Fire brigades need to put water on burning cars, façades and roofs where a crew can't safely stand close. They want a small unmanned aircraft that lifts the end of a high-pressure hose and sprays from the air, fed by a pump on the ground. Crews carry it in a van beside the pump and work in smoke, spray and tight streets, where it will touch walls and land badly. The water valve stays at the pump.

The maker is a small drone builder with printers, lathes, mills and an electronics bench. Suppliers nearby do casting, composites, moulding, sheet work, forging, rubber, tube work and coating.

| Need | Target or limit |
|---|---|
| Volume | 60 a year |
| Cost to build | €12,000 each; €10,000 of tooling, once |
| Size in flight | 2.3 m wide, 1.8 m long, 0.7 m high at most |
| Width stowed | 0.9 m at most |
| Take-off mass, with hose | under 25 kg, the limit of its flight class |
| Payload | 30 m of filled hose, 4.5 kg |
| Flight on one charge | 12 minutes |
| Water | 13.5 l/min at 100 bar, as a full cone of mist of about 25° |
| Hose connection | G1/4; hose 10 mm outside |
| Wall contact | leans on a flat wall with 100 N; flying level, its propellers never reach the wall |
| Landing | three times its own weight, on two feet |
| Electrics | IP54 |
| Emergency stop | by radio, cuts all drives and stays cut until reset |
| Damaged propeller or motor | replaced on site with hand tools |

**Design reasoning**

**What the hose asks of the aircraft**

The water sets the first load. At 100 bar it leaves at about √(2 × 10⁷/1000) = 141 m/s. With 0.225 kg/s, that is a recoil of some 30 N. I budget 16.4 kg for the aircraft, but the pieces add up to about 19.6 kg, so I check loads at the heavier figure. With the hose that is 24.1 kg, or 236 N. Holding against the jet takes a lean of atan(30/236) = 7°. I want about twice the weight in thrust, to leave room for gusts and a swinging hose.

**Four rotors on a rectangle**

Six rotors would survive a dead motor, so I size them first. For the same disc area each propeller is 580 mm across. With 25 mm round the tips and 40 mm of buffer, the ring is 1.80 m long, which uses the whole limit before there is a nozzle. It also needs two more motors, controllers and folding arms, against the cost aim. I take four 711 mm propellers, though one failed motor then brings the aircraft down. That hazard stays open. The ground below must be kept clear of people, out to a distance still to be worked out, and the brigades have yet to say whether they can do that.

A square with 1,200 mm sides would be 2.04 m long. A square with 760 mm sides leaves only 49 mm between blades, and no room for a body. So the motors stand 1,200 mm apart across and 760 mm apart lengthwise. The outside is 2,040 by 1,600 mm, and the fin's tip is 604 mm up.

Each propeller gives 114 N at 4,440 rpm for 4.2 N m. A direct-drive outrunner of 120 rpm/V gives 0.08 N m/A, so it draws 53 A there, within its 80 A controller. Hover takes about 2.2 N m against 2.5 rated. All four draw 212 A at full thrust; the 20 Ah, 15C pack allows 300 A. The rotors hang under the arms, which leaves the tops free to carry a guard. Two 6901 bearings carry each shaft. Each blade, 70 g with its centre taken 160 mm out, pulls 0.07 × 0.16 × 465² = 2.4 kN. A stepped steel sleeve takes that into two 7075 yokes, and the bolt only clamps.

**Arms that fold past each other**

Fixed arms can't meet 0.9 m. Arms that fold down would reach 486 mm from hinges 382 and 430 mm up, and so pass below the skids. They fold sideways instead, front pair aft and rear pair forward. The pairs lie 48 mm apart in height, so the 30 mm tubes pass with 18 mm between them. Nylon clips hold them.

At full thrust the hinge sees 114 N × 0.486 m = 55 N m. The tube is 30 × 1.5 mm 6061. Where the knuckle's spigot ends it carries 43.5 N m on 912 mm³, or 48 MPa. A 25 mm tube would be strong enough, at 71 MPa against a yield of some 240 MPa, but the leads pass the hinge in an 18 mm bore that lets their plugs through, and a spigot for the smaller tube would keep under 2 mm of wall.

The hinge pin stands 18 mm to the folding side, clear of that bore. A pin alone would rattle, so a tongue on the root block lies against the knuckle and a threaded collar wedges both on an 8° taper. I estimate 230 MPa in the 7075 tongue at full thrust, still to be tested. The pin drives out, so a whole arm can be changed.

**A frame in two storeys**

Two arm heights suggest three 2 mm plates with 46 mm blocks between them. The front roots sit below, the rear roots above. Milled webs close the sides to a box. A moulded carbon shell would be lighter, but its tools and hand work go against the cost aim. Laser-cut 6061 plates need no tooling, and take clinch nuts. Arms, legs, boom and guard are aluminium tube, which is heavier than carbon but cheaper.

The battery's centre sits 97 mm behind the middle and the hose hangs 70 mm ahead of it. The moments are 4.75 × 97 = 461 and 4.5 × 70 = 315 kg mm with the hose at full height. The 146 kg mm left over behind balances part of the boom, and the rotors trim out the rest.

**Water to the nose**

The front blades sweep to 735 mm ahead of the centre. A nozzle at the body's nose would put its mist beside their downwash, so a 25 mm boom carries it to 787 mm. The boom's axis is level with the middle plate, and recoil runs straight into the frame. A bought swivel lets the aircraft yaw without twisting the hose. A stainless elbow, bolted to the bottom plate, takes the hose's weight. The lance is 10 × 2 mm tube. Under its M10 × 1 thread about 1.4 mm of wall is left, and the hoop stress is 10 × 6/(2 × 1.4) = 21 MPa. A 1.6 mm orifice sets the flow, and a swirl insert breaks the jet into a cone.

**Touching walls**

A web of eight spokes and three cord rings lies over each rotor, with foam bumpers at the outer edge. A second web below would enclose the blades, but its spokes alone add 0.58 kg, and flight time is already tight. Pushed level, an 8 × 0.8 mm spoke with a free tip buckles at about 140 N, and one with 2 mm of wall at 220 N, against 100 N. Leaning bends the spokes as well, so they are 7075, and the twelve that carry bumpers have 2 mm of wall, which the check below finds too weak. The five guard screws tighten on aluminium sleeves, because nylon creeps under a screw.

**Making sixty a year**

Shells, clamps and brackets come to 25 nylon shapes. Moulds for them would swallow the tooling money many times over, so they are sintered from powder. Only the cord clip, at 3,840 a year, and the lamp lens get moulds. Blocks, knuckles and mounts are milled or turned, with pocket corners sized for ordinary cutters. Tubes are sawn, and drilled in jigs where they need holes.

**Power and stopping**

The pack feeds a heavy-copper board with one plug for each arm. Arms have no fuses, since a blown one would drop the aircraft. The arming button and a latching radio contact share a loop that holds the pack's output on. The receiver runs on the pack's standby supply, so a stop holds, and can be reset, with the main rails dead.

**Building and servicing**

The frame goes up from the bottom plate, storey by storey. Arms are built and wired on the bench; their leads are fed through the blocks, and each arm is pinned. The upper shells, propellers and guard follow, and the battery goes in last. To stow it, take off the guard, run the collars back, turn the blades clear and fold the front arms first. Hood and deck lift off separately.

**Check against the brief**

- Size: met, 2,040 × 1,600 × 604 mm.
- Stowed width: met, about 0.67 m over the turned blades. The guard doesn't fold. It travels on edge, 2.04 by 1.6 m and about 80 mm thick, which brings the pair to 0.75 m.
- Mass: to be weighed. The pieces and the hose come to 24.1 kg, without the leads. About 6.5 m of 12 AWG to the arms, at some 45 g/m, is 0.3 kg, and the other leads add about 0.1 kg. I therefore estimate 24.5 kg, which leaves only 0.5 kg and raises the loads worked out here by about 2%. The aircraft is 3.6 kg over my own budget.
- Payload: met, with 456 N of thrust against 236 N.
- Flight time: not shown yet. At 24.1 kg with hose I expect 74 A. The 20 Ah pack then lasts 16 minutes to empty, or 0.8 × 20/74 h = 13 minutes if a fifth of the charge is kept back. With the leads' 0.4 kg it is nearer 76 A and 12.6 minutes. A 16 Ah pack would save 0.95 kg and draw 70 A, but with the same reserve it would last only 11 minutes. This is the tightest target. Twelve minutes allow 80 A, so the hover current must be measured with the full hose before release, and mass must come off if it is higher.
- Water: flow and cone to be tested. Connection: met, G1/4.
- Wall contact: missed in the spokes where one bumper takes the whole push. Pressing with 100 N takes a lean of atan(100/236) = 23°, which turns 39 N across the spoke. At the hub's edge that is 39 N × 389 mm = 15.2 N m. An 8 × 0.8 mm spoke has 30 mm³ and would see about 510 MPa, past 7075's yield. So the twelve outer spokes are 8 × 2 mm: 15.2 N m on 47 mm³ is 320 MPa, for 0.23 kg more. But the other 92 N push along the spoke, whose free tip sinks 57 mm under the 39 N alone. That raises the moment to about 24 N m, or 510 MPa, again past yield. These spokes must become 10 × 1.5 mm, which would see about 250 MPa, with the hubs, pods and cord clips that grip them redrawn to suit; that isn't in the model yet. The nylon pods and hub posts are to be tested. At the nose the nozzle ends 13 mm behind the bumper's face, which keeps it behind the 12 mm foam even when that is squashed flat; with boom and lance 25 mm longer it would touch a wall first. Flying level, the blades clear a wall by 64 mm at a bumper. With bare spoke tips at the outer corners they would clear it by only about 12 mm at the worst angle. The front rotors hang 173 mm below the guard, so a lean away from the wall of a few degrees would use that up. So each outer corner spoke carries a bumper too, which leaves 368 × cos 22.5° + 52 − 356 = 36 mm, or 12° of lean. That limit is met, but a steeper lean away from the wall still brings the blades to it, and with the foam flat 8° is enough. The flight controller must limit that lean near walls; how it will sense them is still to be worked out. The blades are also open from below, so nobody may come near until the radio stop has cut the drives and the blades stand still.
- Landing: at 19.6 kg, 288 N on each of two feet, 132 mm outboard of the leg's top, gives 129 MPa in the 18 × 1.5 mm legs without help from the braces. Met there; the nylon tees, and the plate round the front legs' clinch nuts, are to be tested.
- IP54: to be tested. The units are sealed or potted, but the arm plugs rely on grease and the shells only shed spray.
- Stop: provided for, to be tested.
- Repair on site: met in principle. Propellers unscrew from below. An arm comes off by its pin once guard and hood are off, and the deck too for a rear arm, and the leads are unplugged.
- Cost: not costed. The build must be priced against €12,000, and the two moulds against the €10,000 for tooling, before release. Cut plate, stock tube and sintered nylon serve it.

One more risk is the crew's. With a collar left loose, the hinge pin alone would see about 300 MPa at full thrust, past the yield of plain 303 stainless. Checking four collars belongs on the pre-flight list. The pin itself is hardened 17-4PH stainless, which yields at about 1,000 MPa.

design.py (build123d, millimetres) builds the pieces and their assembly, and ends with product, the parts list, where each made piece names the folder of its shop programs. Its other words: bodies: what moves as one, the first standing still; joins: how the copies of a body hold; joints: a tree, each at 0 in the pose drawn; stops: copies that meet at the end of a range; followers: pushed along until they touch; cables: drawn only; order: each copy with the way it comes from, and how far; show: about six seconds of the product at work; limbs: a latch, tab or flap that bends as part of its piece; yearly: how many are made in a year; spec: the ratings, loads, sizes and flows of such a product; drives: what moves each axis; tools: tool points with their payload; balances: it walks, flies, swims or balances. Part 1 of 4:

FILE: design.py
"""Hose-fed firefighting quadcopter: four folding arms, underslung rotors, a corded guard and a nozzle boom.

x is to the right, y forward along the jet, z up. The skids stand on z = 0.
"""

import functools
import math

from build123d import *


# ---- Layout
MOTOR_X, MOTOR_Y = 600, 380
ARM_SWEEP, ARM_REACH = 25, 486  # from the hinge's butt face to the motor's axis
FOLD = 116  # until the arm lies in its clip
PLATE, BLOCK_H = 2, 46
EDGE_BREAK = 0.3  # on both faces of the frame's plates, round outline, windows and lead holes
MID_Z = 406  # middle of the middle plate, and axis of the boom
REAR_Z, FRONT_Z = MID_Z + (BLOCK_H + PLATE) / 2, MID_Z - (BLOCK_H + PLATE) / 2
BOTTOM_Z, MIDDLE_Z, TOP_Z = (MID_Z - PLATE / 2 + k * (BLOCK_H + PLATE) for k in (-1, 0, 1))  # undersides
CLEAR = {3: 3.4, 4: 4.5, 5: 5.5, 6: 6.6}
CLINCH_HOLE = {3: 4.2, 4: 5.4}
PILOT = {2.2: 1.7, 2.9: 2.3}
DOWEL_D, DOWEL_L, DOWEL_SLIP = 4, 8, 4.05
RAMP_ANGLE, ARM_RAMP, LATCH_RAMP = 15, 2, 0.6  # lead-ins for the O-rings, at the angle of ISO 3601-2, and their lengths

# ---- Arm hinge, in the arm's frame: x along the arm, y to the folding side
BLOCK_L, BLOCK_BACK, BLOCK_FRONT = 50, -20, 25
BLOCK_SCREWS, BLOCK_DOWELS = [(x, y) for x in (-44, -16) for y in (-13, 18)], [(-30, y) for y in (-13, 18)]
BLOCK_WINDOW, EAR_X = (-45, -13, -7, 12), -8
PIN_D, PIN_Y, LUG_R, LUG_H, BUSH_D = 8, 18, 8, 24, 10
LUG_SLOT_Y, LUG_SLOT_X = 2, -9
LEAD_BORE, LEAD_MOUTH, LEAD_ENTRY = 18, 0.7, 1.5  # an XT60 plug passes; the chamfers at the hinge and at the far ends
FLAT_Y, TONGUE_L, TONGUE_TIP_D, TAPER = -10, 21, 33, 8  # 100 N at the motor puts 200 MPa in the tongue
BARREL_TO, BARREL_PLAY, LUG_TO = 25, 0.1, 9
LOCK_D, LOCK_PITCH, LOCK_FROM, LOCK_TURNS = 32, 1.5, 29.5, 10.5
COLLAR_D, COLLAR_FROM, COLLAR_CONE_TO, COLLAR_THREAD, COLLAR_TO = 39, 10.5, 22, (29, 46), 64  # it has 2.5 of travel left for wear
COLLAR_RING, RING_GROOVE_D, RING_GROOVE = 3, 35.2, (58.5, 62.3)  # O-ring 30 x 3, squeezed 13%
ARM_D, ARM_WALL, ARM_FROM, ARM_TO = 30, 1.5, 56, ARM_REACH - 4
SPIGOT_D, SPIGOT_TO, ARM_BOLT_X, ARM_HOLE = 26.7, 104, 84, 4.1
ARM_DRAIN_D, ARM_DRAIN_X = 5, ARM_REACH - 100  # in the tube's underside, for the spray that gets in at the motor mount's split
GROMMET_T, POWER_LEAD_D, SIGNAL_LEAD_D, POWER_LANE, SIGNAL_LANE, BRAID_D = 4, 4.5, 3, 4.6, 6.2, 11

# ---- Motor pod, about the point where arm and motor axes cross
MOUNT_FROM, MOUNT_TO, MOUNT_W, RIDGE_W = -68, 34, 56, 36
MOUNT_BOTTOM, MOUNT_LEDGE, CLAMP_GAP = -31, -13, 0.8
CAP_FLANGE, CAP_TOP, CAP_CHAMFER, BOSS_D, BOSS_TOP = 7, 22, 5, 20, 30
CAP_SCREWS = [(x, y) for x in (-46, -8) for y in (-20, 20)]
LID_SCREWS = [(-61, y) for y in (-22, 22)]
ESC_POCKET, ESC_CEILING = (-58, 30, -17, 17), -17.5
POD_DOWEL_X, POD_DOWEL_DEPTH = -63, 5.5  # sets the rotor's axis upright and its reach
LEAD_WINDOW = (1, 27, -9, 9)
FIN_GROOVES, FIN_W, FIN_DEPTH = (-28, -23.5, -19), 2, 1.5
LID = 1.5
LAMP_D, LAMP_L, LAMP_SCREW_Z, LAMP_BOARD_D, LAMP_BOARD_T = 26, 17, 18.5, 24, 1.6
MOTOR_D, MOTOR_PCD, BASE_T = 76, 64, 6
BASE_Z = MOUNT_BOTTOM - LID
VENT_RADII, VENT_RIB, VENT_NOTCH = (18.5, 34), 11, (30, 3)  # the air passes the windings and leaves under the lid
PHASE_PLUG, PHASE_PLUG_X, PHASE_PLUG_TOP = (8, 20), 23, -22
STATOR_D, STATOR_H, STATOR_BORE, STATOR_Z, SLOTS, MAGNETS, AIR_GAP = 66, 18, 30, -42.5, 24, 28, 0.5
BEARING_D, BEARING_BORE, BEARING_W = 24, 12, 6  # 6901
UPPER_BEARING_Z, LOWER_BEARING_Z = -44, -62
RING_BORE, RING_TOP, BELL_Z, BELL_T, BELL_HUB_D, BELL_HUB_Z = 72, -39.5, -65, 3, 32, -73
SHAFT_SEAT_D, SHAFT_PILOT_D, SHAFT_COLLAR_Z, SHAFT_END = 10, 8, -64, -80
PROP_R, PROP_PITCH, PROP_PCD, BLADE_PIVOT, YOKE_T, BLADE_ROOT_T = 355.5, 234, 23, 29, 2.5, 7
BLADE_BORE, BLADE_WASHER, BLADE_WASHER_T = 10.1, (10.2, 18), 0.8
PIVOT_D, PIVOT_SEAT, PIVOT_BORE, BLADE_NIP = 10, 8, 6.1, 0.1  # the sleeve takes the blade's pull of 2400 N into the yokes
SPACER_H = BLADE_ROOT_T + 2 * BLADE_WASHER_T
BLADE_Z = BELL_HUB_Z - YOKE_T - SPACER_H / 2
BLADE_ROWS = [(45, 19, 0.3), (70, 40, 0.16), (110, 62, 0.1), (170, 58, 0.09), (250, 45, 0.08), (320, 30, 0.08), (PROP_R, 14, 0.1)]  # radius, chord, thickness

# ---- Guard, about the plane of its spokes
GUARD_Z, GUARD_R, SPOKES = 475, MOTOR_Y, 8
SPOKE_D, SPOKE_FROM, SPOKE_TO, ROD_D, LINK_R, LINK_END = 8, 13, 368, 6, GUARD_R + 2, 5
ROD_WALL, OUTER_SPOKE_WALL = 0.8, 2  # leaning on a wall puts 39 N across a bumper's spoke
HALF_T, SPLIT = 7, 0.4  # each half of a clamp, and the gap that its screws close
CORD_D, CORD_RINGS, CORD_EDGE, CORD_RISE = 1.5, (170, 265), 372, 6.8
HUB_D, POST_D, HUB_SCREW_R = 62, 52, 23
MOUNT_SLEEVE_D, MOUNT_SLEEVE_WALL, MOUNT_WASHER, MOUNT_SEAT_Z = 8, 1.2, (5.3, 15, 1.2), 5  # the five screws tighten on metal
LOCK_INSERT_D, LOCK_INSERT_PITCH, LOCK_INSERT_L = 8, 1.25, 10  # takes the wear of the guard's screws and locks them
ROD_PIN_D, ROD_PIN_L, ROD_PIN_IN, ROD_PIN_HOLE = 2, 12, 7, 2.6
CLIP_L, CLIP_W, CLIP_SLIT_X, CLIP_SCREW_Z = 12, 10, 0.7, -8
POD_ARC, POD_ARC_X, BUMPER_T, BUMPER_H, BUMPER_W = 40, -12, 12, 15, 68
POD_SCREWS = [(-23, -9), (-23, 9), (14, -14), (14, 14)]
JOINER_SCREWS = [(x, y) for x in (-24, 24) for y in (-10, 10)]
CORNER_SCREWS = [(-23, -9), (-23, 9), (13, -11), (13, 11)]
ROD_SLOPE = 3  # the front rods fall to the nozzle pod
NOZZLE_POD_Y, NOZZLE_POD_Z = MOTOR_Y + GUARD_R, 444.5

# ---- Landing gear
SKID_X, SKID_Z, SKID_D, SKID_L, CAP_D, CAP_L = 240, 12, 14, 460, 24, 45
LEG_Y, LEG_D, LEG_SPLAY, LEG_FROM = 95, 18, 21, 10
LEG_RUN = (BOTTOM_Z - SKID_Z) / math.cos(math.radians(LEG_SPLAY))  # skid's axis to the bottom plate
LEG_TOP_X = SKID_X - LEG_RUN * math.sin(math.radians(LEG_SPLAY))
SOCKET_L, SOCKET_D, SOCKET_NECK, SOCKET_FLOOR, SOCKET_FLANGE = 52, 24, 20, 14, (38, 42, 5)
SOCKET_SCREW_X, SOCKET_SCREW_Y = 14, 16.5
SOCKET_SCREWS = [(x, y) for x in (-SOCKET_SCREW_X, SOCKET_SCREW_X) for y in (-SOCKET_SCREW_Y, SOCKET_SCREW_Y)]
PINCH_W, PINCH_R, PINCH_TOP, PINCH_SCREW_R, PINCH_SCREWS, SLIT = 10, 21, -14.5, 16.5, (31, 47), 1.5
SLIT_SAW_D, SLIT_SAW_AT = 40, (28, 34)  # out from the leg's axis, and down it
BRACE_Z, BRACE_D = 158, 14
LEG_WALL, BRACE_WALL, SKID_WALL = 1.5, 1, 1.5
BRACE_RUN = (BRACE_Z - SKID_Z) / math.cos(math.radians(LEG_SPLAY))
BRACE_X = SKID_X - BRACE_RUN * math.sin(math.radians(LEG_SPLAY))
BRACE_END, BRACE_BOLT, TEE_BOLT, TEE_SKID_BOLT, SOCKET_BOLT = 13, 23, 28, 14, 40
BRACE_EAR_Z = 13.5
WHIP_X, WHIP_DROP, TIE_RUN, TIE_W = 146, 17, 260, 3.6

# ---- Water way
HOSE_Y, HOSE_D, WATER_BORE = 70, 10, 6
INLET_D, INLET_PITCH, INLET_Z = 13.157, 1.337, 338  # G1/4
ELBOW_PCD, ELBOW_HEAD_D, ELBOW_HEAD_H, ELBOW_COLUMN_D, PORT_Y = 38, 26, 20, 16, 10
UNION_STUD, UNION_L, UNION_SOCKET = 8, 24.5, 16
LANCE_D, LANCE_TO, LANCE_THREAD = 10, 757, 14  # M10 x 1 in front
BOOM_D, BOOM_WALL, BOOM_FROM, BOOM_TO, BOOM_CLAMPS, BOOM_BOLT_X = 25, 1.5, 110, 760, (120, 196), 21
SADDLE_W, SADDLE_SCREW_X = 84, 36
HOLDER_IN, HOLDER_OUT, HOLDER_AF, SEAL_RECESS = 13, 12, 22, (16.2, 0.8)
ORIFICE = 1.6  # 13.5 litres a minute at 100 bar in a full cone of 25 degrees, with 30 N of recoil
INLET_SEAL, M10_SEAL = (13.7, 20.6, 2), (10.7, 16, 1.5)  # bonded seals for G1/4 and M10
UNION_Y = HOSE_Y + PORT_Y + M10_SEAL[2]
LANCE_FROM = UNION_Y + UNION_L - UNION_SOCKET
SWIVEL_Z, SWIVEL_STUD = INLET_Z - INLET_SEAL[2], 12

# ---- Inside the frame
WEB_X, WEB_T, WEB_SKIN, WEB_FLANGE, WEB_POST = LEG_TOP_X + SOCKET_SCREW_X, 8, 1.5, 3, 9  # over the legs' outer screws
WEB_SCREWS = [-LEG_Y - SOCKET_SCREW_Y, -LEG_Y + SOCKET_SCREW_Y, -36, 36, LEG_Y - SOCKET_SCREW_Y, LEG_Y + SOCKET_SCREW_Y]
WEB_END, WEB_NOTCH, WEB_THREAD, WEB_DRILL = 6.5, (16, 9.5), 12, 15
LOWER_POSTS, UPPER_POSTS = [(LEG_TOP_X - SOCKET_SCREW_X, y) for y in WEB_SCREWS[:2]], [(50, -168)]
BOARD_SIZE, BOARD_Y, BOARD_T, BOARD_SCREWS, BOARD_LIFT = (150, 78), 2, 2, [(66, 32), (66, -32)], 6
BATTERY_PADS, BATTERY_LEAD_HOLE, SUPPLY_PLUGS = [(-14, -25), (14, -25)], 5, [(2, 29.5), (-42, 29.5)]  # plus and minus; 5 V and 12 V
ARM_SOCKET, XT_PITCH, XT_PIN, XT_H, XT_PLUG_END = (67, 15), 7.2, 2.7, 8.2, 24  # XT60, about the middle of its pins
TRAY_SIZE, TRAY_Y, DAMPERS, DAMPER_H = (104, 70), 0, [(44, 27), (44, -27)], 8
PILOT_SIZE, PILOT_SCREW_X = (64, 44, 20), 38
SIGNAL_PLUG, SIGNAL_PLUG_Y, SIGNAL_PLUG_Z = (5, 7, 5), 12, 10  # it stands out as far as it goes in
RADIO_SIZE, RADIO_AT, RADIO_SCREW_Y = (40, 56, 14), (62, 150), 33
RISER_X, SIGNAL_HOLE, PLATE_HOLE_D, COAX_HOLE, STUB_HOLE, BELLY_HOLE_D, COAX_D = 102, (66, 84), 24, (80, 122), (111, -106), 8, 2.5
BELLY_SCREWS = [(80, -100), (80, -46), (60, 48), (48, 180)]
CLIP_FOOT_SCREWS, ARM_CLIP_X, ARM_CLIP_Y = (107, 114), 180.7, (97, -92)

# ---- Battery and its well
BATTERY_SIZE, BATTERY_Y, BATTERY_Z = (135, 88, 222), -97, 338
WELL_GAP, WELL_WALL, WELL_FLANGE = 0.6, 2, 3
WELL_SCREWS = [(90, -60)]
KEY_X, KEY_W, KEY_DEPTH = 30, 6, 3  # the pack goes in one way only
PLUG_AT, PLUG_Z, LATCH_AT = (-85, -100), 470, (80, -90)
LATCH_W, LATCH_REACH, WING_REACH, WING_T, WING_H = 14, 17, 20, 5, 22
LATCH_T, LATCH_PIVOT_D, LATCH_PIVOT_BORE, LATCH_RING, LATCH_GAP = 8, 6, 4.2, 2, 1.6  # an O-ring in the gap gives the friction

# ---- Shells: rows of (z, right half of the outline from the tail to the nose)
WALL, SEAM_Y, BELLY_SEAM_Y, PANEL_Z, SKIRT_Z, DECK_Z, HOOD_Z, BELLY_Z, RIM_Z, WAIST = 2, -50, -20, 356, 450, 480, 487, 350, 452, 140
DECK_SKIRT = [(0, -236), (46, -228), (50, -213), (117, -183), (159, -202), (182, -153), (171, -119), (WAIST, -100), (WAIST, -40)]
DECK_TOP = [(0, -232), (45, -224), (49, -209), (113, -177), (133, -179), (143, -152), (143, -122), (128, -102), (128, -40)]
DECK_ROWS = [(SKIRT_Z, DECK_SKIRT), (464, DECK_SKIRT), (DECK_Z, DECK_TOP)]
DECK_OPENING = [(71, -145), (71, -119), (101, -119), (101, -30)]
HOOD_SKIRT = [(WAIST, SEAM_Y), (WAIST, 190), (94, 262)]
HOOD_TOP = [(123, SEAM_Y), (123, 185), (86, 256)]
HOOD_ROWS = [(PANEL_Z, HOOD_SKIRT), (456, HOOD_SKIRT), (HOOD_Z, HOOD_TOP)]
HOOD_BROW = [(121, 107), (121, 184), (85, 254)]
PANEL_Y, HOOD_EDGE_Z, SIDE_SCREWS, SEAM_GAP = (-78, 70), 411, [(y, 392) for y in (-64, -36, 50)], 0.4
BELLY_RIM = [(48, -210), (118, -180), (147, -193), (160, -144.5), (137.5, -133.5), (137.5, 189), (92.5, 259.5)]
BELLY_ROWS = [
    (BELLY_Z, [(48, -128), (70, -127), (108, -125), (122, -123), (130, -116), (130, 176), (62, 216)]),
    (377, [(48, -200), (76, -182), (104, -166), (126, -140), (137.5, -126), (137.5, 182), (72, 230)]),
    (399, BELLY_RIM[:5] + [(137.5, 186), (80, 240)]),
    (RIM_Z, BELLY_RIM),
]
TAIL, TAIL_Z, ARCH_R = [(0, -233.5), (44, -226), (48, -211), (48, -140)], 360, 19
DECK_SCREW, STUB_AT = (34, -223), (158, -133)
FIN_Y, FIN_Z, FIN_H, FIN_SCREW_X = 226, HOOD_Z + 5.5, 112, 19
FIN_GAP, FIN_GASKET_T, HOOD_GASKET, HOOD_GAP = 2, 2.5, (260, 6, 5), 3.3  # rubber squeezed 20%, foam 34%
REAR_CAMERA, CAMERA_D, CAMERA_L = (-220, 395), 24, 26
FRONT_CAMERA = (-60, 254, 435)  # beside the boom, so that it looks past the nozzle pod at the spray
BUTTON_AT, BUTTON_D, BUTTON_L = (0, -28), 12, 14  # on the hood by the battery's handle
AERIAL_AT, RADAR_AT, RADAR_Z, RADAR_FOOT_X = (80, 168), (54, 150), 278, 28

UP, DOWN, ALONG_X, ALONG_Y = (0, 0, 1), (0, 0, -1), (1, 0, 0), (0, 1, 0)
CUT = Mode.SUBTRACT


# ---- Sketches and features that many pieces share
def polar(radius, angle):
    return radius * math.cos(math.radians(angle)), radius * math.sin(math.radians(angle))


def bolt_circle(diameter, count=4, first=45):
    return [polar(diameter / 2, first + 360 * k / count) for k in range(count)]


def both_sides(points):
    """Each point, and its twin left of the middle."""
    return [(side * p[0], *p[1:]) for p in points for side in (1, -1)]


def whole(half):
    """The closed outline of a right half."""
    return list(half) + [(-p[0], *p[1:]) for p in reversed(half) if p[0]]


def box_corners(x0, x1, y0, y1, radius=0):
    return [(x0, y0, radius), (x1, y0, radius), (x1, y1, radius), (x0, y1, radius)]


def centred(length, width, radius=0, at=(0, 0)):
    return box_corners(at[0] - length / 2, at[0] + length / 2, at[1] - width / 2, at[1] + width / 2, radius)


def inset(points, wall):
    """An anticlockwise outline with every side moved in by wall."""
    corners = [Vector(*p[:2]) for p in points]
    moved = []
    for before, here, after in zip(corners[-1:] + corners, corners, corners[1:] + corners[:1]):
        a, b = (Vector(UP).cross(side).normalized() for side in (here - before, after - here))
        moved.append(tuple(here + (a + b) * (wall / (1 + a.dot(b))))[:2])
    return moved


def outline(points, plane=Plane.XY):
    """A sketch through corners (x, y) or (x, y, radius)."""
    with BuildSketch(plane) as sketch:
        Polygon(*[p[:2] for p in points], align=None)
        for x, y, radius in (p for p in points if len(p) > 2 and p[2]):
            fillet(sketch.vertices().sort_by_distance((x, y, 0))[0], radius)
    return sketch.sketch


def prism(points, start, end, plane=Plane.XY, mode=Mode.ADD):
    extrude(outline(points, plane.offset(start)), end - start, dir=plane.z_dir, mode=mode)


def rod(diameter, start, way, length, mode=Mode.ADD):
    with Locations(Plane(origin=start, z_dir=way)):
        Cylinder(diameter / 2, length, align=(Align.CENTER, Align.CENTER, Align.MIN), mode=mode)


def bore(diameter, start, way, length):
    rod(diameter, start, way, length, CUT)


def studs(diameter, points, z0, z1, mode=Mode.ADD):
    with Locations(*[(p[0], p[1], (z0 + z1) / 2) for p in points]):
        Cylinder(diameter / 2, abs(z1 - z0), mode=mode)


def holes(diameter, points, z0, z1):
    studs(diameter, points, z0, z1, CUT)


def turned(profile, axis=Axis.Z, mode=Mode.ADD):
    """Revolves corners (diameter, place along the axis) about Z or X."""
    if axis == Axis.Z:
        revolve(outline([(d / 2, *rest) for d, *rest in profile], Plane.XZ), axis, mode=mode)
    else:
        revolve(outline([(along, d / 2) for d, along in profile]), axis, mode=mode)


def faceted(rows, wall=0, closed=-1, mode=Mode.ADD):
    """A ruled loft through rows. With wall it is the room inside, shut at the row numbered closed and open at the other end."""
    levels = [z for z, _ in rows]
    if wall:
        inward = 1 if closed == 0 else -1
        levels[closed] += inward * wall
        levels[-1 - closed] += inward * 0.01
    loft([outline(inset(whole(half), wall), Plane.XY.offset(z)) for z, (_, half) in zip(levels, rows)], ruled=True, mode=mode)


def tube(diameter, wall, length):
    rod(diameter, (0, 0, 0), UP, length)
    bore(diameter - 2 * wall, (0, 0, 0), UP, length)


def ramp_d(diameter, length):
    """Diameter at the tip of an O-ring's lead-in of that length."""
    return diameter - 2 * length * math.tan(math.radians(RAMP_ANGLE))


def at_root(x, y, end):
    """A point of the right arm's frame in the body's plan; end is 1 in front and -1 at the rear."""
    along, across = Vector(*polar(1, ARM_SWEEP)), Vector(*polar(1, ARM_SWEEP - 90))
    point = Vector(MOTOR_X, MOTOR_Y) + along * (x - ARM_REACH) + across * y
    return point.X, end * point.Y


def root_pad(x0, x1, margin, end, side=1):
    """The plan of a root block from x0 to x1, wider by margin."""
    corners = [at_root(x, y, end) for x, y, _ in box_corners(x0, x1, BLOCK_BACK - margin, BLOCK_FRONT + margin)]
    return [(side * x, y) for x, y in corners]


def well_plan(margin, radius=6):
    return centred(BATTERY_SIZE[0] + 2 * margin, BATTERY_SIZE[1] + 2 * margin, radius + margin, (0, BATTERY_Y))


WELL_OUT = WELL_GAP + WELL_WALL
WELL_TOP = TOP_Z + PLATE + WELL_FLANGE
RADAR_LEAD = (RADAR_AT[0] - 6, RADAR_AT[1])
BELLY_HOLES = both_sides([COAX_HOLE]) + [RADAR_LEAD]
TOP_HOLES = both_sides([(RISER_X, BOARD_Y + end * ARM_SOCKET[1]) for end in (1, -1)])
MIDDLE_HOLES = TOP_HOLES[:2] + both_sides([SIGNAL_HOLE])


# ---- Shells, sintered in nylon powder and painted
def make_deck():
    with BuildPart() as deck:
        faceted(DECK_ROWS)
        pedestals = [centred(30, 22, 2, (x - math.copysign(4, x), y)) for x, y in both_sides([STUB_AT])]
        for pedestal in pedestals:
            prism(pedestal, 462, DECK_Z)
        faceted(DECK_ROWS, WALL, mode=CUT)
        for pedestal in pedestals:
            prism(inset(pedestal, WALL), 460, DECK_Z - 2 * WALL, mode=CUT)
        holes(CLEAR[6], both_sides([STUB_AT]), 470, DECK_Z)
        prism(inset(whole(DECK_OPENING), -WALL), WELL_TOP, DECK_Z - 1)
        prism(whole(DECK_OPENING), SKIRT_Z, DECK_Z, mode=CUT)
        for x, y in both_sides(WELL_SCREWS):
            prism(centred(22, 14, 0, (x + math.copysign(2, x), y)), WELL_TOP, WELL_TOP + 2.5)
        holes(CLEAR[3], both_sides(WELL_SCREWS), WELL_TOP, DECK_Z)
        studs(13, both_sides([(DECK_SCREW[0], DECK_SCREW[1] + 2)]), RIM_Z, DECK_Z - 1)
        for x, y in both_sides([DECK_SCREW]):
            prism([(x - 4.2, y - 12), (x + 4.2, y - 12), (x + 4.2, y + 5, 4), (x - 4.2, y + 5, 4)], RIM_Z + 2.5, DECK_Z, mode=CUT)
        holes(CLEAR[3], both_sides([DECK_SCREW]), RIM_Z, DECK_Z)
        for side in (1, -1):  # the side panels are parted at the seam, so that deck and hood each lift off alone
            prism([(PANEL_Y[0], PANEL_Z, 4), (SEAM_Y, PANEL_Z), (SEAM_Y, SKIRT_Z), (PANEL_Y[0], SKIRT_Z)], side * (WAIST - WALL), side * WAIST, Plane.YZ)
        bore(CLEAR[3], (-150, *SIDE_SCREWS[0]), ALONG_X, 300)
        split(bisect_by=Plane.XZ.offset(SEAM_GAP - SEAM_Y), keep=Keep.TOP)
    return deck.part


def make_hood():
    brow_z, pad_z, sill_z = HOOD_Z + 2.5, FIN_Z - FIN_GAP, TOP_Z + PLATE + HOOD_GAP
    with BuildPart() as hood:
        faceted(HOOD_ROWS)
        prism(whole(HOOD_BROW), HOOD_Z, brow_z)
        prism(box_corners(-54, 54, 184, 253, 3), brow_z, pad_z)
        faceted(HOOD_ROWS, WALL, mode=CUT)
        prism(inset(whole(HOOD_BROW), 2 * WALL), HOOD_Z - 3, brow_z - WALL, mode=CUT)
        prism(centred(2 * (WAIST - WALL), 10, 0, (0, SEAM_Y)), 350, sill_z, mode=CUT)
        prism(box_corners(3 - WAIST, WAIST - 3, SEAM_Y, SEAM_Y + HOOD_GASKET[1] + 1), sill_z, sill_z + 2 * WALL)  # presses the gasket
        nose_edge = [(PANEL_Y[1], 350), (PANEL_Y[1], HOOD_EDGE_Z), (156, HOOD_EDGE_Z), (222, SKIRT_Z), (270, SKIRT_Z), (270, 350)]
        prism(nose_edge, -150, 150, Plane.YZ, CUT)
        for x, y in both_sides([(WAIST, PANEL_Y[1])]):
            prism(centred(1.2, 1, 0, (x, y + 0.5)), HOOD_EDGE_Z, HOOD_Z, mode=CUT)  # seam between side panel and nose
        prism(centred(14, 10, 0, (ARM_CLIP_Y[0], HOOD_EDGE_Z)), -150, 150, Plane.YZ, CUT)
        for y, z in SIDE_SCREWS[1:]:
            bore(CLEAR[3], (-150, y, z), ALONG_X, 300)
        holes(BUTTON_D + 0.3, [BUTTON_AT], 480, HOOD_Z)
        holes(CLEAR[3], both_sides([(FIN_SCREW_X, FIN_Y)]), 480, FIN_Z)
        holes(12, [(0, FIN_Y)], 480, FIN_Z)
    return hood.part


FIN_BASE, FIN_SHOULDER, FIN_SEAT_Z = [(25, -24), (27, -22), (27, 22), (25, 24)], [(20, -21), (22, -19), (22, 19), (20, 21)], 80


def make_fin():
    rows = [(0, FIN_BASE), (FIN_H, FIN_SHOULDER)]
    with BuildPart() as fin:
        faceted(rows)
        prism(whole([(30, 0), (30, FIN_H - 17), (0, FIN_H, 3)]), -30, 30, Plane.XZ, Mode.INTERSECT)
        faceted([rows[0], (FIN_H - 13, FIN_SHOULDER)], WALL, mode=CUT)
        for x, _ in both_sides([(FIN_SCREW_X + 2.5, 0)]):
            prism(centred(10, 10, 0, (x - math.copysign(1, x), 0)), 0, 9)
        studs(7, both_sides([(FIN_SCREW_X, 0)]), -FIN_GAP, 0)  # the screws clamp these, not the rubber
        holes(4, both_sides([(FIN_SCREW_X, 0)]), -FIN_GAP, 7.5 - FIN_GAP)
        studs(28, [(0, 0)], FIN_SEAT_Z + 12, FIN_H - 15)  # seat of the compass
        holes(12, [(0, 0)], FIN_SEAT_Z + 12, FIN_H - 16)
    return fin.part


def make_fin_gasket():
    with BuildPart() as gasket:
        prism(whole(FIN_BASE), 0, FIN_GASKET_T)
        holes(7.4, both_sides([(FIN_SCREW_X, 0)]), 0, FIN_GASKET_T)
        holes(12, [(0, 0)], 0, FIN_GASKET_T)
    return gasket.part


def make_hood_gasket():
    with BuildPart() as gasket:
        prism(centred(*HOOD_GASKET[:2]), 0, HOOD_GASKET[2])
    return gasket.part


@functools.cache
def belly():
    """The black lower body in one, before it is parted under the side panels."""
    floor, side_rim = BELLY_Z + WALL, HOOD_EDGE_Z + 3
    with BuildPart() as shell:
        faceted(BELLY_ROWS)
        prism(whole(TAIL), TAIL_Z, RIM_Z)
        for side in (1, -1):
            prism(root_pad(-BLOCK_L, -12, 2.5, 1, side), BELLY_Z, MIDDLE_Z - 0.5)
        faceted(BELLY_ROWS, WALL, closed=0, mode=CUT)
        prism(inset(whole(TAIL), WALL), TAIL_Z + WALL, RIM_Z, mode=CUT)
        for side in (1, -1):
            prism(root_pad(-BLOCK_L - 4, 0, 0.5, 1, side), floor, RIM_Z, mode=CUT)
            prism(root_pad(-BLOCK_L, 10, 0.5, -1, side), MIDDLE_Z - 3, RIM_Z, mode=CUT)
        prism(box_corners(-150, 150, PANEL_Y[0] + 4, 176), side_rim, RIM_Z, mode=CUT)
        prism(well_plan(WELL_OUT + 0.5), BELLY_Z, RIM_Z, mode=CUT)
        for x, y in both_sides([(LEG_TOP_X, LEG_Y), (LEG_TOP_X, -LEG_Y)]):
            prism(centred(SOCKET_FLANGE[0] + 1, SOCKET_FLANGE[1] + 1, 3, (x, y)), BELLY_Z, BOTTOM_Z, mode=CUT)
        studs(10, both_sides(BELLY_SCREWS), floor, BOTTOM_Z)
        holes(CLEAR[3], both_sides(BELLY_SCREWS), BELLY_Z, BOTTOM_Z)
        for y, z in SIDE_SCREWS:
            for side in (1, -1):
                rod(9, (side * (WAIST - WALL), y, z), (-side, 0, 0), 9)
                bore(4, (side * (WAIST - WALL), y, z), (-side, 0, 0), 7.5)
    return shell.part


def make_rear_belly():
    y, z = REAR_CAMERA
    arch = whole([(ARCH_R, TAIL_Z), (ARCH_R, z + ARCH_R, ARCH_R - 1)])
    with BuildPart() as shell:
        add(belly())
        split(bisect_by=Plane.XZ.offset(0.2 - BELLY_SEAM_Y), keep=Keep.TOP)
        prism(box_corners(-ARCH_R - WALL, ARCH_R + WALL, TAIL_Z, z + ARCH_R + WALL), -y - WALL, 229.5, Plane.XZ)
        prism(arch, -y, 240, Plane.XZ, CUT)
        rod(CAMERA_D + 4, (0, y, z), ALONG_Y, 16)
        bore(CAMERA_D + 0.2, (0, y, z), ALONG_Y, 16)
        studs(8.4, both_sides([DECK_SCREW]), RIM_Z - 10, RIM_Z)
        holes(4, both_sides([DECK_SCREW]), RIM_Z - 7.5, RIM_Z)
        prism(centred(13, 9, 0, (ARM_CLIP_Y[1], MIDDLE_Z - 4)), -150, 150, Plane.YZ, CUT)
    return shell.part


def make_front_belly():
    x, y, z = FRONT_CAMERA
    with BuildPart() as shell:
        add(belly())
        split(bisect_by=Plane.XZ.offset(-0.2 - BELLY_SEAM_Y), keep=Keep.BOTTOM)
        rod(CAMERA_D + 4, (x, y + 3, z), (0, -1, 0), 16)
        bore(CAMERA_D + 0.2, (x, y + 8, z), (0, -1, 0), 30)
        bore(BOOM_D + 1, (0, 225, MID_Z), ALONG_Y, 40)
        prism(centred(13, 10, 0, (ARM_CLIP_Y[0], MIDDLE_Z + PLATE + 4.5)), -150, 150, Plane.YZ, CUT)
        holes(24, [(0, HOSE_Y)], BELLY_Z, BOTTOM_Z)
        holes(CLEAR[6], both_sides([AERIAL_AT]), BELLY_Z, BOTTOM_Z)
        holes(BELLY_HOLE_D, BELLY_HOLES, BELLY_Z, BOTTOM_Z)
        holes(CLEAR[3], [(RADAR_FOOT_X, RADAR_AT[1] + dy) for dy in (-12, 12)], BELLY_Z, BOTTOM_Z)
    return shell.part


# ---- Frame
def block_screws(end):
    return both_sides([at_root(x, y, end) for x, y in BLOCK_SCREWS])


def block_dowels():
    return both_sides([at_root(x, y, end) for end in (1, -1) for x, y in BLOCK_DOWELS])


def plate_ear(end):
    """Corners of the ear that covers a root block and leaves its pin free, from tail to nose."""
    return [(*at_root(EAR_X, y, end), 3) for y in (BLOCK_BACK, BLOCK_FRONT)][::-end]


def web_screws(places):
    return both_sides([(WEB_X, y) for y in places])


def leg_screws():
    return [(x + dx, y + dy) for x, y in both_sides([(LEG_TOP_X, LEG_Y), (LEG_TOP_X, -LEG_Y)]) for dx, dy in SOCKET_SCREWS]


def leg_nuts():
    """The front legs' inner screws; the others go into the webs and standoffs."""
    return both_sides([(LEG_TOP_X - SOCKET_SCREW_X, y) for y in WEB_SCREWS[4:]])


def board_screws():
    return [(x, BOARD_Y + y) for x, y in both_sides(BOARD_SCREWS)]


def radio_screws():
    return both_sides([(RADIO_AT[0], RADIO_AT[1] + way * RADIO_SCREW_Y) for way in (-1, 1)])


def clip_screws(y):
    return both_sides([(x, y) for x in CLIP_FOOT_SCREWS])


UPPER_WEB_SCREWS = WEB_SCREWS[:4]
BOOM_BOLTS = both_sides([(BOOM_BOLT_X, y) for y in BOOM_CLAMPS])
SADDLE_SCREWS = both_sides([(SADDLE_SCREW_X, y) for y in BOOM_CLAMPS])
ELBOW_BOLTS = [(x, HOSE_Y + y) for x, y in bolt_circle(ELBOW_PCD)]
BAY_X, BAY_FRONT = BATTERY_SIZE[0] / 2 + WELL_OUT + 0.5, BATTERY_Y + BATTERY_SIZE[1] / 2 + WELL_OUT + 0.5


def make_bottom_plate():
    edge = [(BAY_X, BAY_FRONT, 9), (BAY_X, -118, 3), (127, -118, 6), (127, at_root(-48, BLOCK_FRONT, 1)[1], 3), *plate_ear(1), (*at_root(-52, BLOCK_BACK, 1), 6),
            (56, 208, 8)]
    with BuildPart() as plate:
        prism(whole(edge), 0, PLATE)
        for window in (centred(56, 56, 8, (0, -3)), centred(36, 50, 8, (0, 158)), *(centred(60, 48, 8, at) for at in both_sides([(76, -3)]))):
            prism(window, 0, PLATE, mode=CUT)
        holes(CLEAR[4], block_screws(1) + web_screws(WEB_SCREWS) + both_sides(LOWER_POSTS) + SADDLE_SCREWS + ELBOW_BOLTS, 0, PLATE)
        holes(CLINCH_HOLE[4], leg_nuts(), 0, PLATE)
        holes(CLINCH_HOLE[3], both_sides(BELLY_SCREWS), 0, PLATE)
        holes(22.4, [(0, HOSE_Y)], 0, PLATE)
        holes(14, both_sides([AERIAL_AT]), 0, PLATE)
        holes(BELLY_HOLE_D, BELLY_HOLES, 0, PLATE)
    return plate.part


def make_middle_plate():
    slot = BOOM_D / 2 + 0.5
    edge = [(40, -192, 10), (*at_root(-44, BLOCK_BACK, -1), 6), *plate_ear(-1), (134, at_root(-34, BLOCK_FRONT, -1)[1], 3),
            (134, at_root(-34, BLOCK_FRONT, 1)[1], 3), *plate_ear(1)]
    edge += [(*at_root(-52, BLOCK_BACK, 1), 6), (56, 212, 8), (slot, 212, 2), (slot, HOSE_Y)]
    with BuildPart() as plate:
        prism(whole(edge), 0, PLATE)
        for window in (well_plan(WELL_OUT + 0.5), centred(64, 60, 8, (0, TRAY_Y)), centred(48, UNION_L + 4, 4, (0, UNION_Y + UNION_L / 2))):
            prism(window, 0, PLATE, mode=CUT)
        holes(ELBOW_HEAD_D + 4, [(0, HOSE_Y)], 0, PLATE)
        holes(CLEAR[4], block_screws(1) + block_screws(-1) + web_screws(WEB_SCREWS) + both_sides(LOWER_POSTS + UPPER_POSTS) + SADDLE_SCREWS + BOOM_BOLTS, 0, PLATE)
        holes(DOWEL_SLIP, block_dowels(), 0, PLATE)
        holes(CLEAR[3], clip_screws(ARM_CLIP_Y[0]) + clip_screws(ARM_CLIP_Y[1]) + [(x, TRAY_Y + y) for x, y in both_sides(DAMPERS)], 0, PLATE)
        holes(CLINCH_HOLE[3], radio_screws(), 0, PLATE)
        holes(PLATE_HOLE_D, MIDDLE_HOLES, 0, PLATE)
    return plate.part


def make_top_plate():
    edge = [(40, -192, 10), (*at_root(-44, BLOCK_BACK, -1), 6), *plate_ear(-1), (132, at_root(-42, BLOCK_FRONT, -1)[1], 3), (132, 58, 8)]
    driver_slots = [centred(15, 8, 3.5, at) for at in both_sides([(sum(CLIP_FOOT_SCREWS) / 2, ARM_CLIP_Y[1])])]
    with BuildPart() as plate:
        prism(whole(edge), 0, PLATE)
        for window in (well_plan(WELL_OUT + 0.5), centred(112, 70, 10, (0, BOARD_Y)), centred(30, 38, 3, (PLUG_AT[0] + 3, PLUG_AT[1])), *driver_slots):
            prism(window, 0, PLATE, mode=CUT)
        holes(CLEAR[4], block_screws(-1) + web_screws(UPPER_WEB_SCREWS) + both_sides(UPPER_POSTS), 0, PLATE)
        holes(CLINCH_HOLE[3], both_sides(WELL_SCREWS) + board_screws(), 0, PLATE)
        holes(PLATE_HOLE_D, TOP_HOLES, 0, PLATE)
        holes(BELLY_HOLE_D, both_sides([STUB_HOLE]), 0, PLATE)
        holes(12, [LATCH_AT], 0, PLATE)
    return plate.part


def tapped(thread, pitch, start, way, depth, drilled):
    """A blind tapped hole: the thread at its major diameter, and the tap drill's hole beyond."""
    bore(thread, start, way, depth)
    bore(thread - pitch, start, way, drilled)


def dowel_seat(start, way, depth):
    """Reamed as deep as the dowel goes, and drilled beyond."""
    bore(DOWEL_D, start, way, depth)
    bore(DOWEL_D - 0.2, start, way, depth + 1.5)


WEB_NOTCHES = [centred(WEB_NOTCH[0], 2 * WEB_NOTCH[1], 3.2, at) for at in both_sides([(ARM_CLIP_Y[1], BLOCK_H / 2)])]  # for an arm clip's foot, either way round


def web_plan(screws):
    return box_corners(screws[0] - WEB_END, screws[-1] + WEB_END, -BLOCK_H / 2, BLOCK_H / 2)


def web_bays(screws, notched):
    """The pockets between a web's screws; those under a notch are lower."""
    edge = BLOCK_H / 2 - WEB_FLANGE
    return [box_corners(a + WEB_POST / 2, b - WEB_POST / 2, -edge, edge - WEB_NOTCH[1] * (notched and abs(a + b) / 2 == LEG_Y), 5.5) for a, b in zip(screws, screws[1:])]


def web_blank(screws, notched):
    """An I-beam along x. Screwed between two plates, it closes the frame to a box."""
    with BuildPart() as web:
        prism(web_plan(screws), -WEB_T / 2, WEB_T / 2)
        for bay in web_bays(screws, notched):
            for side in (1, -1):
                prism(bay, side * WEB_SKIN / 2, side * WEB_T / 2, mode=CUT)
    return web.part


def make_side_web():
    with BuildPart() as web:
        add(web_blank(WEB_SCREWS, True))
        for notch in WEB_NOTCHES:
            prism(notch, -WEB_T / 2, WEB_T / 2, mode=CUT)
        for x in WEB_SCREWS:
            for way in (1, -1):
                tapped(4, 0.7, (x, -way * BLOCK_H / 2, 0), (0, way, 0), WEB_THREAD, WEB_DRILL)
    return web.part


def make_upper_web():
    with BuildPart() as web:
        add(web_blank(UPPER_WEB_SCREWS, False))
        for x in UPPER_WEB_SCREWS:
            bore(CLEAR[4], (x, -BLOCK_H / 2, 0), ALONG_Y, BLOCK_H)
    return web.part


STANDOFF_D, STANDOFF_THREAD, STANDOFF_DRILL = 8, 10, 14


def make_standoff():
    with BuildPart() as standoff:
        rod(STANDOFF_D, (0, 0, 0), UP, BLOCK_H)
        chamfer(standoff.edges().filter_by(GeomType.CIRCLE), 0.4)
        for z, way in ((0, UP), (BLOCK_H, DOWN)):
            tapped(4, 0.7, (0, 0, z), way, STANDOFF_THREAD, STANDOFF_DRILL)
    return standoff.part


def make_tray():
    with BuildPart() as tray:
        prism(centred(*TRAY_SIZE, 8), 0, PLATE)
        prism(centred(44, 30, 6), 0, PLATE, mode=CUT)
        holes(CLEAR[3], both_sides(DAMPERS), 0, PLATE)
        holes(CLINCH_HOLE[3], both_sides([(PILOT_SCREW_X, 0)]), 0, PLATE)
    return tray.part


JAW_BORE, JAW_WALL, JAW_W, JAW_THROAT, JAW_ROOT, JAW_LIP = ARM_D + 0.5, 5, 20, 26, (-17, 7), (18, 17)  # it holds 20 N m about the hinge; the arm's weight gives 6


def make_arm_clip():
    """The C that takes a folded arm, about the arm's axis. Its foot lies on the middle plate, and both jaws spring over the tube."""
    barb, (lip_x, lip_z) = math.sqrt(JAW_BORE ** 2 - JAW_THROAT ** 2) / 2, JAW_LIP
    foot, reach = PLATE / 2 - (REAR_Z - MID_Z), CLIP_FOOT_SCREWS[0] - 6 - ARM_CLIP_X
    with BuildPart() as clip:
        rod(JAW_BORE + 2 * JAW_WALL, (0, -JAW_W / 2, 0), ALONG_Y, JAW_W)
        prism([(reach, foot), (-28, foot, 6), (-21.5, -7), (-16, -5), (-16, 6), (-24, 6, 4), (-36, foot + 8, 6), (reach, foot + 8)], -6, 6, Plane.XZ)
        for side in (1, -1):
            prism([(barb, side * JAW_THROAT / 2), (lip_x, side * lip_z), (lip_x, side * (lip_z + 4), 1.5), (3, side * 19.8)], -JAW_W / 2, JAW_W / 2, Plane.XZ)
        bore(JAW_BORE, (0, -JAW_W / 2, 0), ALONG_Y, JAW_W)
        prism([(barb, JAW_THROAT / 2), JAW_LIP, (25, lip_z), (25, -lip_z), (lip_x, -lip_z), (barb, -JAW_THROAT / 2)], -JAW_W / 2, JAW_W / 2, Plane.XZ, CUT)
        holes(PILOT[2.9], [(x - ARM_CLIP_X, 0) for x in CLIP_FOOT_SCREWS], foot, foot + 8)
    return clip.part


def key_plan(margin):
    """The groove in the pack's front face, about the pack's middle; the well's rib is smaller by a margin."""
    return centred(KEY_W - 2 * margin, 2 * (KEY_DEPTH - margin), 0, (KEY_X, BATTERY_SIZE[1] / 2))


def make_battery_well():
    floor, (x, y) = BATTERY_Z - 2, LATCH_AT
    with BuildPart() as well:
        prism(well_plan(WELL_OUT), floor - 2.5, WELL_TOP)
        prism(whole([(76, -149, 4), (76, -123, 2), (103, -123, 3), (103, BAY_FRONT, 2)]), TOP_Z + PLATE, WELL_TOP)
        prism(centred(22, 36, 2, PLUG_AT), TOP_Z - 8, PLUG_Z - 2)
        prism(well_plan(WELL_GAP), floor, WELL_TOP, mode=CUT)
        rim = well.faces().filter_by(Axis.Z).filter_by_position(Axis.Z, WELL_TOP - 0.1, WELL_TOP + 0.1).sort_by(SortBy.AREA)[-1]
        chamfer(rim.inner_wires().sort_by(SortBy.LENGTH)[-1].edges(), 1)
        prism([(px, BATTERY_Y + py) for px, py, _ in key_plan(WELL_GAP)], floor, WELL_TOP - 2)
        prism(centred(90, 46, 8, (0, BATTERY_Y)), floor - 3, floor, mode=CUT)  # drain
        prism(centred(16.2, 30.2, 0, PLUG_AT), TOP_Z - 6, PLUG_Z, mode=CUT)
        prism(centred(12, 26, 0, PLUG_AT), TOP_Z - 8, PLUG_Z, mode=CUT)
        holes(CLEAR[3], both_sides(WELL_SCREWS), TOP_Z, WELL_TOP)
        studs(10, [LATCH_AT], TOP_Z - 4, WELL_TOP)
        holes(5, [LATCH_AT], TOP_Z - 4, WELL_TOP)
        studs(5, [(x + 14, y - WING_T / 2 - 2.5), (x - WING_T / 2 - 2.5, y + 14)], WELL_TOP, WELL_TOP + 5)  # stops of the latch's wing
    return well.part


def make_battery_pad():
    with BuildPart() as pad:
        prism(centred(*BATTERY_SIZE[:2], 6), 0, 2)
        prism(centred(90, 46, 8), 0, 2, mode=CUT)
        prism(key_plan(0), 0, 2, mode=CUT)
    return pad.part


def make_latch():
    with BuildPart() as latch:
        prism([(-LATCH_REACH, -LATCH_W / 2, 4), (0, -LATCH_W / 2), (0, LATCH_W / 2), (-LATCH_REACH, LATCH_W / 2, 4)], 0, LATCH_T)
        rod(LATCH_W, (0, 0, 0), UP, LATCH_T)
        prism([(0, 0), (WING_REACH, 0), (WING_REACH, WING_H, 3), (6, WING_H, 3), (6, LATCH_T), (0, LATCH_T)], -WING_T / 2, WING_T / 2, Plane.XZ)
        holes(LATCH_PIVOT_D + 0.3, [(0, 0)], 0, LATCH_T)
    return latch.part


def make_latch_pivot():
    """Both ends lead the friction ring on, so it goes in either way up."""
    length, tip = LATCH_T + LATCH_GAP, ramp_d(LATCH_PIVOT_D, LATCH_RAMP)
    with BuildPart() as pivot:
        turned([(LATCH_PIVOT_BORE, 0), (tip, 0), (LATCH_PIVOT_D, LATCH_RAMP), (LATCH_PIVOT_D, length - LATCH_RAMP), (tip, length), (LATCH_PIVOT_BORE, length)])
    return pivot.part


def make_radar_bracket():
    x = RADAR_AT[0] - RADAR_FOOT_X
    with BuildPart() as bracket:
        prism([(-5, BELLY_Z), (5, BELLY_Z), (5, BELLY_Z - 10), (2, BELLY_Z - 16), (2, RADAR_Z + 3, 4), (x + 8, RADAR_Z + 3), (x + 8, RADAR_Z), (-2, RADAR_Z, 2),
               (-2, BELLY_Z - 16), (-5, BELLY_Z - 10)], -18, 18, Plane.XZ)
        holes(4, [(0, -12), (0, 12)], BELLY_Z - 7.5, BELLY_Z)
        holes(CLEAR[3], [(x, -13), (x, 13)], RADAR_Z, RADAR_Z + 3)
        holes(8, [(x - 6, 0)], RADAR_Z, RADAR_Z + 3)
    return bracket.part


def make_power_board():
    with BuildPart() as board:
        prism(centred(*BOARD_SIZE, 3), 0, BOARD_T)
        holes(3.2, both_sides(BOARD_SCREWS), 0, BOARD_T)
        holes(BATTERY_LEAD_HOLE, BATTERY_PADS, 0, BOARD_T)
        holes(XT_PIN, both_sides([(ARM_SOCKET[0], end * ARM_SOCKET[1] + pole * XT_PITCH / 2) for end in (1, -1) for pole in (1, -1)]), 0, BOARD_T)
    return board.part


# ---- Arm hinge
BLOCK_THREAD, BLOCK_DRILL = 8, 11
BLOCK_PLAN = [(-BLOCK_L, BLOCK_BACK, 3), (0, BLOCK_BACK), (0, 3, 4.5), (LUG_R, 12, 7), (LUG_R, BLOCK_FRONT, 7), (-BLOCK_L, BLOCK_FRONT, 3)]
LUG_SLOT = (LUG_SLOT_Y, BLOCK_FRONT + 9, -LUG_H / 2 - 0.05, LUG_H / 2 + 0.05)
BLOCK_DOWEL_DEPTH, CONE = DOWEL_L - PLATE, 2 * math.tan(math.radians(TAPER))


def cone_d(x):
    """Diameter of the lock's taper: tightening the collar wedges the block's tongue against the knuckle."""
    return TONGUE_TIP_D + (TONGUE_L - x) * CONE

def make_root_block():
    top = BLOCK_H / 2
    with BuildPart() as block:
        turned([(0, 0), (cone_d(0), 0), (TONGUE_TIP_D, TONGUE_L), (0, TONGUE_L)], Axis.X)
        split(bisect_by=Plane.XZ.offset(-FLAT_Y), keep=Keep.TOP)
        prism(BLOCK_PLAN, -top, top)
        prism(box_corners(*LUG_SLOT, 4.5), LUG_SLOT_X, 0, Plane.YZ, CUT)
        prism(box_corners(-5, *LUG_SLOT[1:]), 0, LUG_R, Plane.YZ, CUT)
        prism(box_corners(*BLOCK_WINDOW, 5.5), -top, top, mode=CUT)
        turned([(0, -BLOCK_L), (LEAD_BORE + 2 * LEAD_ENTRY, -BLOCK_L), (LEAD_BORE, LEAD_ENTRY - BLOCK_L), (LEAD_BORE, -LEAD_MOUTH), (LEAD_BORE + 2 * LEAD_MOUTH, 0), (0, 0)],
               Axis.X, CUT)
        holes(PIN_D, [(0, PIN_Y)], -top, top)
        for z, way in ((top, DOWN), (-top, UP)):
            for x, y in BLOCK_SCREWS:
                tapped(4, 0.7, (x, y, z), way, BLOCK_THREAD, BLOCK_DRILL)
            for x, y in BLOCK_DOWELS:
                dowel_seat((x, y, z), way, BLOCK_DOWEL_DEPTH)
    return block.part


LOCK_ROOT, BARREL_D, MOUTH_D = LOCK_D - 2.2, cone_d(LUG_R) - BARREL_PLAY, 20
BARREL_CONE_TO = LUG_R + (BARREL_D - LOCK_D) / CONE
BUSH_BORE, BUSH_OUT, BUSH_END = PIN_D + 0.1, BUSH_D + 0.04, LUG_H / 2 - 0.2  # the press closes the bore by 0.03
PIN_SHANK, PIN_HEAD, PIN_GROOVE_D, PIN_GROOVE, PIN_END = PIN_D + 0.02, (11, 1.5), 6, (BLOCK_H + 0.05, BLOCK_H + 0.8), BLOCK_H + 2.5  # groove for DIN 6799
COLLAR_WAIST = [(COLLAR_D, 46), (COLLAR_D - 2, 48), (COLLAR_D - 2, 53.5), (COLLAR_D, 55.5)]
COLLAR_BORE = [(cone_d(COLLAR_FROM) + 0.6, COLLAR_FROM), (cone_d(COLLAR_FROM + 0.4), COLLAR_FROM + 0.4), (cone_d(COLLAR_CONE_TO), COLLAR_CONE_TO),
               (cone_d(COLLAR_CONE_TO), COLLAR_THREAD[0])]


def lug_plan():
    with BuildSketch(Plane.XY.offset(-LUG_H / 2)) as plan:
        Polygon((0, FLAT_Y), (LUG_R, FLAT_Y), (LUG_R, PIN_Y + LUG_R), (0, PIN_Y + LUG_R), align=None)
        fillet(plan.vertices().sort_by_distance((LUG_R, PIN_Y + LUG_R, 0))[0], 5.5)
        with Locations((0, PIN_Y)):
            Circle(LUG_R)
        fillet(plan.vertices().sort_by_distance((0, PIN_Y - LUG_R, 0))[0], 4.2)
    return plan.sketch


def knuckle_flat():
    """The room of the block's tongue."""
    return box_corners(-10, TONGUE_L + 4.5, -30, FLAT_Y, 4.2)


def make_knuckle():
    with BuildPart() as knuckle:
        turned([(0, LUG_R), (BARREL_D, LUG_R), (LOCK_D, BARREL_CONE_TO), (LOCK_D, BARREL_TO), (LOCK_ROOT, BARREL_TO), (LOCK_ROOT, LOCK_FROM), (LOCK_D, LOCK_FROM),
                (LOCK_D, ARM_FROM - 1), (ARM_D, ARM_FROM), (SPIGOT_D, ARM_FROM), (SPIGOT_D, SPIGOT_TO - 1), (SPIGOT_D - 2, SPIGOT_TO), (0, SPIGOT_TO)], Axis.X)
        for side in (1, -1):
            prism(box_corners(0, LUG_TO, -20, 20), side * LUG_H / 2, side * 20, mode=CUT)  # room for the block's ears
        extrude(lug_plan(), LUG_H, dir=UP)
        prism(knuckle_flat(), -20, 20, mode=CUT)
        turned([(0, -LUG_R), (MOUTH_D, -LUG_R), (MOUTH_D, LEAD_MOUTH - (MOUTH_D - LEAD_BORE) / 2), (LEAD_BORE, LEAD_MOUTH), (LEAD_BORE, SPIGOT_TO - LEAD_ENTRY),
                (LEAD_BORE + 2 * LEAD_ENTRY, SPIGOT_TO), (0, SPIGOT_TO)], Axis.X, CUT)
        holes(BUSH_D, [(0, PIN_Y)], -20, 20)
        holes(4, [(ARM_BOLT_X, 0)], -20, 20)  # two short screws, which end in the wall
    return knuckle.part


def make_hinge_pin():
    """Hangs from z = 0 by its head. With its clip off, it is driven out to change an arm."""
    (head_d, head_t), (near, far) = PIN_HEAD, PIN_GROOVE
    with BuildPart() as pin:
        turned([(0, head_t), (head_d, head_t), (head_d, 0), (PIN_SHANK, 0), (PIN_SHANK, -near), (PIN_GROOVE_D, -near), (PIN_GROOVE_D, -far), (PIN_SHANK, -far),
                (PIN_SHANK, 0.6 - PIN_END), (PIN_SHANK - 1.2, -PIN_END), (0, -PIN_END)])
    return pin.part


def make_hinge_bush():
    with BuildPart() as bush:
        turned([(BUSH_BORE, -BUSH_END), (BUSH_OUT, -BUSH_END), (BUSH_OUT, BUSH_END - 0.4), (BUSH_OUT - 0.8, BUSH_END), (BUSH_BORE, BUSH_END)])
    return bush.part


def make_collar():
    run_out, (near, far) = LOCK_D + 1, RING_GROOVE
    with BuildPart() as collar:
        turned([*COLLAR_BORE[::-1], (COLLAR_D - 1, COLLAR_FROM), (COLLAR_D, COLLAR_FROM + 0.5), *COLLAR_WAIST, (COLLAR_D, COLLAR_TO - 0.5), (COLLAR_D - 1, COLLAR_TO),
                (run_out, COLLAR_TO), (run_out, far), (RING_GROOVE_D, far), (RING_GROOVE_D, near), (run_out, near), (run_out, COLLAR_THREAD[1]),
                (LOCK_D, COLLAR_THREAD[1]), (LOCK_D, COLLAR_THREAD[0])], Axis.X)
    return collar.part


def make_arm_tube():
    """Its +x side is the underside. The root end, under the collar, leads into the collar's ring."""
    length, inside = ARM_TO - ARM_FROM, ARM_D - 2 * ARM_WALL
    with BuildPart() as arm:
        turned([(inside, 0), (ramp_d(ARM_D, ARM_RAMP), 0), (ARM_D, ARM_RAMP), (ARM_D, length), (inside, length)])
        bore(ARM_HOLE, (-20, 0, ARM_BOLT_X - ARM_FROM), ALONG_X, 40)
        bore(ARM_HOLE, (0, 0, ARM_REACH + POD_DOWEL_X - ARM_FROM), ALONG_X, 20)
        bore(ARM_DRAIN_D, (0, 0, ARM_DRAIN_X - ARM_FROM), ALONG_X, 20)
    return arm.part


def make_lead_grommet():
    """Squeezed in the tube against the spigot's end: it grips the leads and keeps spray out of the body. Slits let the leads in with their plugs on."""
    with BuildPart() as grommet:
        rod(ARM_D - 2 * ARM_WALL + 0.6, (0, 0, 0), UP, GROMMET_T)
        holes(POWER_LEAD_D, both_sides([(POWER_LANE, 0)]), 0, GROMMET_T)
        holes(SIGNAL_LEAD_D, [(0, SIGNAL_LANE)], 0, GROMMET_T)
        for slit in (*(box_corners(side * POWER_LANE, side * ARM_D, -0.2, 0.2) for side in (1, -1)), box_corners(-0.2, 0.2, SIGNAL_LANE, ARM_D)):
            prism(slit, 0, GROMMET_T, mode=CUT)
    return grommet.part


# ---- Motor pod
MOUNT_THREAD, MOUNT_DRILL = 8, 11
MOUNT_PLAN, CAP_SIDE = box_corners(MOUNT_FROM, MOUNT_TO, -MOUNT_W / 2, MOUNT_W / 2, 5), RIDGE_W / 2 - 1


def ridge_plan():
    """The clamp seen from above, with a lug at each screw."""
    edge = [(MOUNT_FROM, -RIDGE_W / 2, 1)]
    for x, y in CAP_SCREWS[::2]:
        edge += [(x - 7, -RIDGE_W / 2, 3.2), (x - 4, y - 5, 3), (x + 4, y - 5, 3), (x + 7, -RIDGE_W / 2, 3.2)]
    edge += [(MOUNT_TO, -RIDGE_W / 2, 1)]
    return edge + [(x, -y, r) for x, y, r in reversed(edge)]


def make_motor_mount():
    with BuildPart() as mount:
        prism(MOUNT_PLAN, MOUNT_BOTTOM, MOUNT_LEDGE)
        prism(ridge_plan(), MOUNT_LEDGE, -CLAMP_GAP / 2)
        bore(ARM_D, (MOUNT_FROM, 0, 0), ALONG_X, MOUNT_TO - MOUNT_FROM)
        prism(box_corners(*ESC_POCKET, 5.5), MOUNT_BOTTOM, ESC_CEILING, mode=CUT)
        prism(box_corners(*LEAD_WINDOW, 5.5), ESC_CEILING, 0, mode=CUT)
        for z in FIN_GROOVES:
            for side in (1, -1):
                prism(centred(2 * FIN_DEPTH, FIN_W, 0, (side * MOUNT_W / 2, z + FIN_W / 2)), MOUNT_FROM, MOUNT_TO, Plane.YZ, CUT)
        holes(CLEAR[4], bolt_circle(MOTOR_PCD), MOUNT_BOTTOM, MOUNT_LEDGE)
        for x, y in CAP_SCREWS:
            tapped(3, 0.5, (x, y, -CLAMP_GAP / 2), DOWN, MOUNT_THREAD, MOUNT_DRILL)
        for x, y in LID_SCREWS:
            tapped(3, 0.5, (x, y, MOUNT_BOTTOM), UP, MOUNT_THREAD, MOUNT_DRILL)
        dowel_seat((POD_DOWEL_X, 0, 0), DOWN, ARM_D / 2 + POD_DOWEL_DEPTH)
    return mount.part


def make_clamp_cap():
    with BuildPart() as cap:
        prism(ridge_plan(), CLAMP_GAP / 2, CAP_FLANGE)
        prism(whole([(CAP_SIDE, CAP_FLANGE), (CAP_SIDE, CAP_TOP - CAP_CHAMFER), (CAP_SIDE - CAP_CHAMFER, CAP_TOP)]), MOUNT_FROM, MOUNT_TO, Plane.YZ)
        turned([(0, CAP_TOP), (BOSS_D, CAP_TOP), (BOSS_D, BOSS_TOP - 1), (BOSS_D - 2, BOSS_TOP), (0, BOSS_TOP)])
        bore(ARM_D, (MOUNT_FROM, 0, 0), ALONG_X, MOUNT_TO - MOUNT_FROM)
        holes(CLEAR[3], CAP_SCREWS, 0, CAP_FLANGE)
        holes(LOCK_INSERT_D, [(0, 0)], 0, BOSS_TOP)
        tapped(3, 0.5, (MOUNT_TO, 0, LAMP_SCREW_Z), (-1, 0, 0), MOUNT_THREAD, MOUNT_DRILL)
    return cap.part
